**Product: 17-key acoustic thumb piano (kalimba)**

**Who it is for**
- Beginners and casual players who want a small acoustic instrument that needs no lessons and no power.
- They learn from songbooks written for the common 17-key layout.

**Playing**
- Seventeen notes of C major, C4 to E6, with A4 at 440 Hz.
- Lowest note in the middle. The scale then alternates outward, D4 to the left, E4 to the right, and so on.
- Played with both thumbs while the fingers hold the body. All keys within a 110 mm span.
- Each key sounds cleanly for thumb forces from 2 to 8 N, and takes no permanent bend at 8 N.
- At least 5 mm free under each key's end.
- The low octave carries across a living room.
- The holding fingers can vary the tone.

**Tuning**
- The owner can shift any key a semitone up or down with a simple household tool, without disturbing the others.
- A key does not slip under a 10 N push along its length.

**Size and mass**
- At most 200 x 150 x 60 mm overall, to fit our carrying case.
- At most 400 g.

**Environment**
- Indoors, 30 to 70 % relative humidity, damp bare hands.

**Business**
- 30,000 a year.
- Shop price 39 euros, so at most 9 euros to make, tuning included.

**Maker**
- A maker of small wooden instruments and gifts. In house: turning, laser cutting, veneering, sawing, routing, steam bending, drilling, gluing, spraying and assembly.
- Regular suppliers for castings, plastic mouldings, extrusions, sheet-metal and wire parts, machining, heat treatment, plating and standard hardware.

## Design

Positions run from the wide front end, which faces the player. Heights are above the soundboard's face.

## What the thumbs and the notes ask for

**1. Load cases.** Three loads matter: an 8 N pluck near a key's tip, a 10 N push along a key, and the permanent force that clamps seventeen keys. The last proves the largest and shapes the middle of the instrument.

**2. Steel keys that ring beyond a saddle.** Pitch follows thickness divided by the square of (free length + 3.3 mm), as the steel behind the saddle flexes too. With 0.8 mm spring steel, C4 needs 45.9 mm ahead of the saddle and E6 needs 18.6 mm.

**3. Key spacing.** Tines 3.8 mm wide on 5.75 mm centres span 16 x 5.75 + 3.8 = 95.8 mm. Using the full 110 mm would widen the body by the same 14 mm, to 146 mm, almost the whole width allowed.

## A body that is light and has air in it

**4. Hollow, not solid.** A solid body of 176 x 120.5 (mean width) x 32 mm is 679 cm³, or 407 g at 0.6 g/cm³, over the limit before any steel is added. A thinner plank would pass, but has no air to strengthen the low octave.

**5. One hollowed block with a lid.** Gluing up walls and plates saves timber, but leaves seams to level before lacquering. I hollow a mahogany block instead. About two thirds becomes chips, but face and sides are one piece. The lid sits 0.5 mm below the rim, so its seam needs no sanding. I expect the saved labour to serve the 9 euro target better than the saved wood.

**6. Air and holes.** The hollow is 97 x 154 mm and keeps about 300 cm³ of air. With a 29 mm sound hole it resonates near 480 Hz. Two 9 mm finger holes in the back raise that to about 580 Hz, so covering them changes the tone.

**7. Thumb scoops.** Each long edge has a scoop about 64 mm long, 11 mm wide and 13 mm deep. The body tapers from 132 to 109 mm, which thickens the front walls for them. At least 5 mm of wood remains between scoop and hollow.

## Clamping seventeen springs with five screws

**8. Bowed keys under one fixed edge.** Each tine lies on a backstop and a saddle 35.5 mm apart. A steel edge 19.25 mm behind the saddle holds it 1.3 mm below its straight line. Stiffness gives 47 N a tine, 800 N in all; 22 N of each tine's 47 N bears on the saddle. Bending stress is 47 x 19.25 x 16.25 / 35.5 / 0.405 = 1,030 MPa.

Strip of 1.0 mm with the same bow would need 92 N a tine and reach 1,290 MPa before anyone plays.

**9. A Z-shaped bar with windows.** A plain bar pulled down by screws between the keys needs gaps of about 4.7 mm where there are 1.95 mm. Five such gaps bring the span to the 110 mm limit and make the spacing uneven. A clamp screw for each key means 510,000 screws a year, which the price rules out. The Z-bar puts its screws under the tines, and its windows keep the tines evenly spaced.

**10. Five screws in a hidden block.** The edge pulls 11.25 mm from the foot's heel and the screws stand 5 mm from it, so the force grows 2.25 times: 800 x 2.25 / 5 = 360 N a screw on average, and an estimated 430 N on the middle one. Four would average 450 N. I estimate the lasting hold of 16 mm of thread in beech at 460 N or more, a thin margin that 0.1 mm more bow would use up. The hold isn't shown until the tolerance on the bow is worked out and a long load test is done. The 4 mm soundboard alone offers a quarter of that thread, hence the beech block, 96 x 24 x 22 mm.

**11. A saddle on the live part of the board.** The block's edge stops 13.5 mm short of the saddle line, so the board under the bridge can move. Taken as a cantilever, it sees 368 x 13.5 / (97 x 4² / 6) = 19 MPa, about a quarter of mahogany's strength. A 1.9 mm steel rod in the maple bridge gives the keys a hard, narrow edge to ring from.

**12. Nine blanks for seventeen keys.** Except for C4, each length serves a left and a right key. The right one is pushed further back and sounds one note higher. This saves eight part numbers, again for cost.

## How each piece is made at 30,000 a year

- **Soundboard with walls:** mahogany block on a CNC router, outside first, then turned over and hollowed. Scoops open upward for a ball cutter; inside corners have a 9 mm radius. Lacquered, glue areas bare.
- **Back plate:** 4 mm mahogany, routed, with 0.2 mm of play all round.
- **Backing block:** beech strip, crosscut and drilled.
- **Backstop and bridge:** crosscut from maple mouldings, so each has one section along its length. The bridge's groove is routed afterwards. Their heights set the preload, so they are held closely.
- **Saddle rod:** C45 steel wire, cut, tumbled and plated.
- **Pressure bar:** 1.5 mm DC01 sheet from a progressive die. The posts between windows are 1.55 mm, just wider than the sheet is thick. Screw holes lie close to the fold and are drilled after it.
- **Tines:** stamped from hard spring strip, tips bent, tumbled, plated, then baked to drive out hydrogen.
- **Bought:** five ST3.9 x 25 pan-head tapping screws.

## Assembly: screws before keys

1. Lay the pressure bar on the soundboard, and the glued block beneath it through the open back.
2. Drive the screws. They line the block up and clamp its glue.
3. Glue the back plate into its rebate.
4. Glue the backstop against the bar's foot, and the bridge against a spacer from the bar's web.
5. Lay the rod in its groove.
6. Push each tine, tail first, over the rod and through its window. Lift the tail onto the backstop with a hook, at about 26 N.
7. Set lengths by template, tune, let settle, tune again.

## Check against the brief

- **Notes and layout:** met; final pitch is set by tapping the tines.
- **Key span 110 mm:** met, 95.8 mm.
- **Clean from 2 to 8 N:** missed. Every key sounds, but the twelve below A5 are estimated to lift off the rod and buzz before 8 N, C4 from about 4.8 N. Holding C4 down would take 1,030 x 8 / 4.8 = 1,700 MPa of preload, more than the steel bears, so before release the long keys must be made thicker and bowed less, and the bar and its screws' hold stronger. The model doesn't have these changes yet: it still has the 0.8 mm keys, bow, bar and screws described above.
- **No permanent bend at 8 N:** to be tested. C4 reaches (416 + 93) N·mm / 0.405 mm³ = 1,260 MPa at the window, against about 1,440 MPa where the steel stops springing back. The five longest keys exceed the 1,200 MPa I would prefer.
- **5 mm under the tips:** met, 7 mm or more.
- **Low octave and tone change:** to be tested.
- **A semitone each way:** met with a small hammer, tapping through a narrow screwdriver where the neighbours' tails stick out further, as beside D4. Downward, the tightest key, D4, has about three semitones before its tail leaves the backstop.
- **10 N push:** to be tested. Contact forces of 47 + 22 + 26 N at a friction of 0.15 give 14 N.
- **Size:** met, 176 x 132 x about 49 mm with the C4 key sprung up, against 200 x 150 x 60 mm.
- **Mass:** met, about 300 g against 400 g: 375 cm³ of wood at 0.6 g/cm³, plus 75 g of steel.
- **Humidity and damp hands:** to be tested. The back has the same wood and grain as the walls, but block, bridge and backstop cross the board's grain, which works their glue lines. Keys, rod and bar are chrome plated.
- **9 euros:** not costed; pieces, assembly and tuning time must be priced before release. The shared blanks, single bar and one-piece body serve it.

Other weak spots: the preload cannot be adjusted. About 2 N sideways at the tip swivels a long tine in its window, and it must be pushed back by hand. To cure that, the backstop needs slots that guide the tails; they aren't in the model yet. The bar's foot sees 800 x 6.25 / 29.4 = 170 MPa across its screw holes, above the 140 MPa at which this soft steel may start to yield. The bar must be of stronger sheet, still to be chosen, as thicker sheet would outgrow the 1.55 mm posts, and then pass a load test. Stood on its wide end, the instrument tips on a slope of about 5 degrees.

design.py (build123d, millimetres) builds the pieces and their assembly, and ends with product, the parts list, where each made piece names the folder of its shop programs. Its other words: bodies: what moves as one, the first standing still; joins: how the copies of a body hold; joints: a tree, each at 0 in the pose drawn; holds_by: the pair that keeps a setting, or hand, or load; order: each copy with the way it comes from, and how far; show: about six seconds of the product at work; comes_out: pulls right out; limbs: a latch, tab or flap that bends as part of its piece; yearly: how many are made in a year; spec: the ratings, loads, sizes and flows of such a product.

FILE: design.py
"""17-key box kalimba. On the bench X runs across, Y from the wide front end to the rear, and Z up from the soundboard's face."""
from math import asin, atan, cos, degrees, hypot, radians, sin, sqrt

from build123d import *


# Soundbox: the soundboard and its walls are hollowed from one block, and the back is let into a rebate
LENGTH, FRONT_W, REAR_W = 176, 132, 109
DEPTH, PLATE_T = 32, 4
TAPER = degrees(atan((FRONT_W - REAR_W) / 2 / LENGTH))
CORNER_R, EDGE_R = 3, 2
HOLE_D, HOLE_Y = 29, 62
HOLLOW_W, HOLLOW_L, HOLLOW_R = 97, 154, 9
RIM, REBATE_H, BACK_PLAY = 4, 4.5, 0.2  # the rim stands proud of the back, so the seam needs no levelling
FINGER_D, FINGER_X, FINGER_Y = 9, 28, 100  # wah holes in the back
BLOCK_L, BLOCK_W, BLOCK_T = 96, 24, 22  # backing block for the screws

# Thumb scoops: an arc in plan; in section a small blend that runs into a large round
SCOOP_ALONG, SCOOP_W, SCOOP_R = 41, 11, 52
SCOOP_SECTION = [(2.5, 40), (34, 30)]  # radius, degrees

# Tine supports
STRIP_W = 10
BACKSTOP_L, BACKSTOP_Y = 98, 155
BRIDGE_L, BRIDGE_Y = 105, 119.5
BACKSTOP_H, BRIDGE_H = 8, 9
ROD_D, ROD_L = 1.9, 101
GROOVE_D, GROOVE_L = 2, ROD_L + 0.5  # half round, along the bridge's crown

# Pressure bar; its foot reaches the backstop
BAR_L, BAR_Y, BAR_LIP, BAR_CORNER_R = 100, 139.5, 6, 2.5
BAR_FOOT = BACKSTOP_Y - STRIP_W / 2 - BAR_Y
BAR_T, BAR_H, BAR_BEND_R = 1.5, 14, 1.2
WINDOW_W, WINDOW_H, WINDOW_R = 4.2, 2.4, 0.2

# ST3.9 tapping screws; they pass clear through foot and soundboard, and bite in the backing block
SCREW_Y, SCREW_D = 145, 3.9
SCREW_L, CLEAR_D, PILOT_D = 25, 4.3, 2.9

# Tines: nine blanks; each but the longest gives two notes, by how far it is pushed in
NOTES = "D6 B5 G5 E5 C5 A4 F4 D4 C4 E4 G4 B4 D5 F5 A5 C6 E6".split()
TINE_LENGTHS = [87, 83, 81, 75, 71, 67, 64, 61, 59]
TINE_W, TINE_PITCH, TINE_END_R, TIP_L = 3.8, 5.75, 1.8, 6
TINE_T, TIP_ANGLE, TIP_R = 0.8, 25, 4
BOW = 1.3  # a tine is made straight, and its window's edge springs it so far down between rod and backstop
BITE = 0.6  # it is drawn unsprung: so far into that edge, and by the rest of the bow into rod and backstop
STEEL_E = 206000  # MPa
THUMB_N = 8  # the hardest pluck, which every tine must bear; usual ones run from 2.5 N on C4 to 5 N on E6
TONE, ROOT_GIVE = 790000, 3.3  # Hz = TONE x thickness / (free length + ROOT_GIVE)^2, as the span behind the rod flexes too
A4_HZ = 440
DIP = 0.08  # degrees for each mm of free length that a thumb bends a tine

MIDDLE = len(NOTES) // 2
TINE_XS = [(key - MIDDLE) * TINE_PITCH for key in range(len(NOTES))]
SCREW_XS = [TINE_XS[MIDDLE + step] for step in (-7, -4, 0, 4, 7)]

# The tines rise toward the player, on the tangent to the backstop's round and the rod
ROD_Z = BRIDGE_H - (GROOVE_D - ROD_D) / 2
SPAN, STEP = BACKSTOP_Y - BRIDGE_Y, ROD_Z - BACKSTOP_H + STRIP_W / 2
RISE = atan(STEP / SPAN) - asin((STRIP_W - ROD_D) / 2 / hypot(SPAN, STEP))
SADDLE = Location((0, BRIDGE_Y, ROD_Z), (-degrees(RISE), 0, 0)) * Pos(0, 0, ROD_D / 2 - (BOW - BITE))
ARM = BAR_Y - BAR_T / 2 - BRIDGE_Y  # from the rod to the window's edge that bears
WINDOW_TOP = (SADDLE * Pos(0, ARM, TINE_T - BITE)).position.Z
# Each bowed tine presses that edge with 47 N, at 1030 MPa, and the rod with 22 N, which keeps C4 there on the rebound from plucks up to about 4.8 N only, short of THUMB_N
CLAMP_N = STEEL_E * TINE_W * TINE_T**3 / 4 * BOW * SPAN / (ARM * (SPAN - ARM)) ** 2
UPRIGHT = Rot(90, 0, 0)


def free_length(note):
    semitones = 12 * (int(note[1]) - 4) + "C D EF G A B".index(note[0]) - 9
    return sqrt(TONE * TINE_T / (A4_HZ * 2 ** (semitones / 12))) - ROOT_GIVE


def side_place(side):
    """The front end of a side's top edge, with Y along that edge. side is -1 for left, 1 for right."""
    return Location((side * FRONT_W / 2, 0, 0), (0, 0, side * TAPER))


def scoop_section():
    with BuildLine() as section:
        start, way = (SCOOP_R, 0), (-1, 0)
        for radius, turn in SCOOP_SECTION:
            arc = JernArc(start, way, radius, turn)
            start, way = arc @ 1, arc % 1
    return section.wire()


def box_outline(inset=0, corner_r=CORNER_R):
    with BuildSketch() as outline:
        Trapezoid(FRONT_W, LENGTH, 90 - TAPER, align=(Align.CENTER, Align.MIN))
        if inset:
            offset(amount=-inset)
        fillet(outline.vertices(), corner_r)
    return outline.face()


def make_soundboard():
    section, back = scoop_section(), Plane.XY.offset(-DEPTH)
    with BuildPart() as box:
        extrude(box_outline(), DEPTH, dir=(0, 0, -1))
        for side in (-1, 1):
            centre = (side_place(side) * Pos(side * (SCOOP_R - SCOOP_W), SCOOP_ALONG)).position
            with BuildSketch(Plane(centre, x_dir=(0, 1, 0), z_dir=(1, 0, 0))):
                with BuildLine():
                    add(section)
                    Polyline(section @ 1, (0, (section @ 1).Y), (0, 1), (SCOOP_R, 1), section @ 0)
                make_face()
            revolve(axis=Axis(centre, (0, 0, 1)), mode=Mode.SUBTRACT)
        sides = box.faces().filter_by(lambda face: abs(face.normal_at().Z) < 0.01)
        fillet(sides.edges().filter_by(Axis.Z, reverse=True), EDGE_R)
        with BuildSketch(back), Locations((0, LENGTH / 2)):
            RectangleRounded(HOLLOW_W, HOLLOW_L, HOLLOW_R)
        extrude(amount=DEPTH - PLATE_T, mode=Mode.SUBTRACT)
        with BuildSketch(back):
            add(box_outline(RIM, HOLLOW_R))
        extrude(amount=REBATE_H, mode=Mode.SUBTRACT)
        with Locations((0, HOLE_Y)):
            Hole(HOLE_D / 2, PLATE_T)
        with Locations([(x, SCREW_Y) for x in SCREW_XS]):
            Hole(CLEAR_D / 2, PLATE_T)
    return box.part


def make_back_plate():
    with BuildPart() as back:
        extrude(box_outline(RIM + BACK_PLAY, HOLLOW_R), PLATE_T, dir=(0, 0, -1))
        with Locations((-FINGER_X, FINGER_Y), (FINGER_X, FINGER_Y)):
            Hole(FINGER_D / 2)
    return back.part


def make_backing_block():
    with BuildPart() as block:
        Box(BLOCK_L, BLOCK_W, BLOCK_T, align=(Align.CENTER, Align.CENTER, Align.MAX))
        with Locations([(x, 0) for x in SCREW_XS]):
            Hole(PILOT_D / 2)
    return block.part


def make_strip(length, height):
    with BuildPart() as strip:
        with BuildSketch(Plane.YZ):
            with BuildLine():
                crown = CenterArc((0, height - STRIP_W / 2), STRIP_W / 2, 0, 180)
                Polyline(crown @ 1, (-STRIP_W / 2, 0), (STRIP_W / 2, 0), crown @ 0)
            make_face()
        extrude(amount=length / 2, both=True)
    return strip.part


def make_backstop():
    return make_strip(BACKSTOP_L, BACKSTOP_H)


def make_bridge():
    with BuildPart() as bridge:
        add(make_strip(BRIDGE_L, BRIDGE_H))
        with Locations((0, 0, BRIDGE_H)):  # the rod's groove stops short of both ends
            Cylinder(GROOVE_D / 2, GROOVE_L, rotation=(0, 90, 0), mode=Mode.SUBTRACT)
            with GridLocations(GROOVE_L, 0, 2, 1):
                Sphere(GROOVE_D / 2, rotation=(90, 0, 90), mode=Mode.SUBTRACT)
    return bridge.part


def make_saddle_rod():
    with BuildPart() as rod:
        Cylinder(ROD_D / 2, ROD_L, rotation=(0, 90, 0))
    return rod.part


def make_pressure_bar():
    low, high = BAR_T / 2, BAR_H - BAR_T / 2
    with BuildPart() as bar:
        with BuildSketch(Plane.YZ):
            with BuildLine():
                FilletPolyline((BAR_FOOT, low), (0, low), (0, high), (-BAR_LIP, high), radius=BAR_BEND_R + BAR_T / 2)
            trace(line_width=BAR_T)
        extrude(amount=BAR_L / 2, both=True)
        corners = bar.edges().filter_by(Axis.Z).group_by(Axis.Y)
        fillet(corners[0] + corners[-1], BAR_CORNER_R)
        with BuildSketch(Plane.XZ):
            with Locations((0, WINDOW_TOP - WINDOW_H / 2)), GridLocations(TINE_PITCH, 0, len(NOTES), 1):
                RectangleRounded(WINDOW_W, WINDOW_H, WINDOW_R)
        extrude(amount=BAR_T, both=True, mode=Mode.SUBTRACT)
        with Locations([(x, SCREW_Y - BAR_Y) for x in SCREW_XS]):
            Hole(CLEAR_D / 2)
    return bar.part


def make_screw():
    head_d, head_h, crown_r, point, recess_w = 7.4, 3.2, 1.3, 3.1, 0.9
    with BuildPart() as screw:
        Cylinder(head_d / 2, head_h, align=(Align.CENTER, Align.CENTER, Align.MIN))
        fillet(screw.edges().sort_by(Axis.Z)[-1], crown_r)
        Cylinder(SCREW_D / 2, SCREW_L, align=(Align.CENTER, Align.CENTER, Align.MAX))
        chamfer(screw.edges().sort_by(Axis.Z)[0], point, point / 2)
        with Locations((0, 0, head_h)), PolarLocations(0, 2, angular_range=180):
            Box(SCREW_D, recess_w, head_h, mode=Mode.SUBTRACT)
    return screw.part


def make_tine(length):
    """The origin is under the rear end; the tip points to -Y and turns down."""
    knee_r = TIP_R + TINE_T / 2
    with BuildPart() as tine:
        with BuildSketch(Plane.YZ):
            with BuildLine():
                blade = PolarLine((0, TINE_T / 2), length - TIP_L - radians(TIP_ANGLE) * knee_r, 180)
                knee = JernArc(blade @ 1, blade % 1, knee_r, TIP_ANGLE)
                PolarLine(knee @ 1, TIP_L, 180 + TIP_ANGLE)
            trace(line_width=TINE_T)
        extrude(amount=TINE_W / 2, both=True)
        fillet(tine.edges().filter_by(lambda edge: abs(edge.length - TINE_T) < 0.01), TINE_END_R)
    return tine.part


def pair(size):
    """The keys that are made from one blank, left to right."""
    return sorted({MIDDLE - size, MIDDLE + size})


def tail(key):
    """How much of a tuned tine lies behind the rod."""
    return TINE_LENGTHS[abs(key - MIDDLE)] - free_length(NOTES[key])


def tuned_tines(size):
    tine = make_tine(TINE_LENGTHS[size])
    return [UPRIGHT * SADDLE * Pos(TINE_XS[key], tail(key)) * tine for key in pair(size)]


if __name__ == "__main__":
    screw = make_screw()
    assembly = Compound(children=[
        UPRIGHT * make_soundboard(),  # Soundboard-1
        UPRIGHT * Pos(0, 0, REBATE_H - DEPTH) * make_back_plate(),  # Back plate-1
        UPRIGHT * Pos(0, SCREW_Y, -PLATE_T) * make_backing_block(),  # Backing block-1
        UPRIGHT * Pos(0, BACKSTOP_Y) * make_backstop(),  # Backstop-1
        UPRIGHT * Pos(0, BRIDGE_Y) * make_bridge(),  # Bridge-1
        UPRIGHT * Pos(0, BRIDGE_Y, ROD_Z) * make_saddle_rod(),  # Saddle rod-1
        UPRIGHT * Pos(0, BAR_Y) * make_pressure_bar(),  # Pressure bar-1
        *[UPRIGHT * Pos(x, SCREW_Y, BAR_T) * screw for x in SCREW_XS],  # Screw
        *tuned_tines(0),  # Tine C4
        *tuned_tines(1),  # Tine D4 E4
        *tuned_tines(2),  # Tine F4 G4
        *tuned_tines(3),  # Tine A4 B4
        *tuned_tines(4),  # Tine C5 D5
        *tuned_tines(5),  # Tine E5 F5
        *tuned_tines(6),  # Tine G5 A5
        *tuned_tines(7),  # Tine B5 C6
        *tuned_tines(8),  # Tine D6 E6
    ])

BLANKS = ["Tine " + " ".join(NOTES[key] for key in pair(size)) for size in range(len(TINE_LENGTHS))]
TINES = [f"{BLANKS[abs(key - MIDDLE)]}-{1 + (key > MIDDLE)}" for key in range(len(NOTES))]
SCREWS = [f"Screw-{n + 1}" for n in range(len(SCREW_XS))]
PRYING = (BAR_FOOT + BAR_T / 2) / (BAR_Y + BAR_FOOT - SCREW_Y)
OUT, IN = [0, -1, 0], [0, 1, 0]  # the ways the soundboard and the back face
FORWARD = [0, -sin(RISE), -cos(RISE)]  # the way the tines point
CHORDS = ["C4 E4 G4", "D4 F4 A4", "B4 D5 F5", "C5 E5 G5", "A5 C6 E6", "G5 B5 D6", "C4 E4 G4 C5"]
PLUCK = [(1, 0.45), (-0.7, 0.1), (0.4, 0.1), (-0.2, 0.1), (0, 0.1)]


def on_tine(key, ahead=0):
    """A point of a tine, over the rod or so far ahead of it."""
    return (UPRIGHT * SADDLE * Pos(TINE_XS[key], -ahead, TINE_T / 2)).position


def made(names, material, finish, **words):
    return {name: {"folder": name.lower().replace(" ", "_"), "material": material, "finish": finish, **words} for name in names}


product = {
    "name": "17-key kalimba",
    "yearly": 30000,
    "pieces": {
        **made(["Soundboard", "Back plate"], "mahogany", "mahogany"),
        **made(["Backing block"], "beech", "beech"),
        **made(["Backstop", "Bridge"], "maple", "maple"),
        **made(["Saddle rod"], "steel C45", "chrome"),
        **made(["Pressure bar"], "steel DC01", "chrome"),
        **made(BLANKS, "spring steel", "chrome", flexible=True),
        "Screw": {"bought": f"TAPPING {SCREW_D}x{SCREW_L}"},
    },
    "bodies": {"box": [], **{f"key {note}": [tine] for note, tine in zip(NOTES, TINES)}},
    "joins": [[copy, "Soundboard-1", "glue"] for copy in ("Back plate-1", "Backing block-1", "Backstop-1", "Bridge-1")],
    # Tuning: a tine is tapped along its length, back until its bent tip meets the rod, or forward and right out.
    "joints": [
        {"name": f"tune {note}", "type": "slide", "on": "box", "moves": f"key {note}", "at": on_tine(key), "axis": FORWARD,
         "range": [TIP_L - free_length(note) + 1, tail(key)], "comes_out": True, "holds_by": [TINES[key], "Pressure bar-1"]} for key, note in enumerate(NOTES)],
    "limbs": [
        {"name": note, "of": TINES[key], "box": [[-TINE_W, -LENGTH, -TIP_L], [TINE_W, -tail(key), TIP_L]],
         "at": on_tine(key), "axis": [1, 0, 0],
         "range": [way * DIP * free_length(note) for way in (-1, 1)]} for key, note in enumerate(NOTES)],
    "order": [
        {"put": ["Soundboard-1"]},
        {"put": ["Pressure bar-1"], "from": OUT, "travel": DEPTH},
        {"put": ["Backing block-1"], "from": IN, "travel": DEPTH},
        {"put": SCREWS, "from": OUT, "travel": DEPTH},  # they line the block up and clamp its wet glue
        {"put": ["Back plate-1"], "from": IN, "travel": DEPTH},
        {"put": ["Backstop-1", "Bridge-1"], "from": OUT, "travel": DEPTH},
        {"put": ["Saddle rod-1"], "from": OUT, "travel": DEPTH},
        {"put": TINES, "from": FORWARD, "travel": LENGTH},  # each goes in tail first, and a hook lifts its tail onto the backstop; one straight push
    ],
    "show": [{"move": {note: share * DIP * free_length(note) for note in chord.split()}, "seconds": seconds}
             for chord in CHORDS for share, seconds in PLUCK],
    "spec": {"size": [FRONT_W, None, LENGTH], "loads": [
        *[{"on": "Pressure bar-1", "newtons": CLAMP_N, "way": OUT, "at": [x, -WINDOW_TOP, BAR_Y]} for x in TINE_XS],
        *[{"on": "Saddle rod-1", "newtons": CLAMP_N * (1 - ARM / SPAN), "way": IN, "at": on_tine(key)} for key in range(len(NOTES))],
        {"on": "Backstop-1", "newtons": CLAMP_N * len(NOTES) * ARM / SPAN, "way": IN},
        *[{"on": screw, "newtons": PRYING * CLAMP_N * len(NOTES) / len(SCREWS), "way": OUT} for screw in SCREWS],
        *[{"on": TINES[key], "newtons": THUMB_N, "way": IN, "at": on_tine(key, free_length(NOTES[key]) - TIP_L / 2)} for key in (MIDDLE, -1)]]},
}
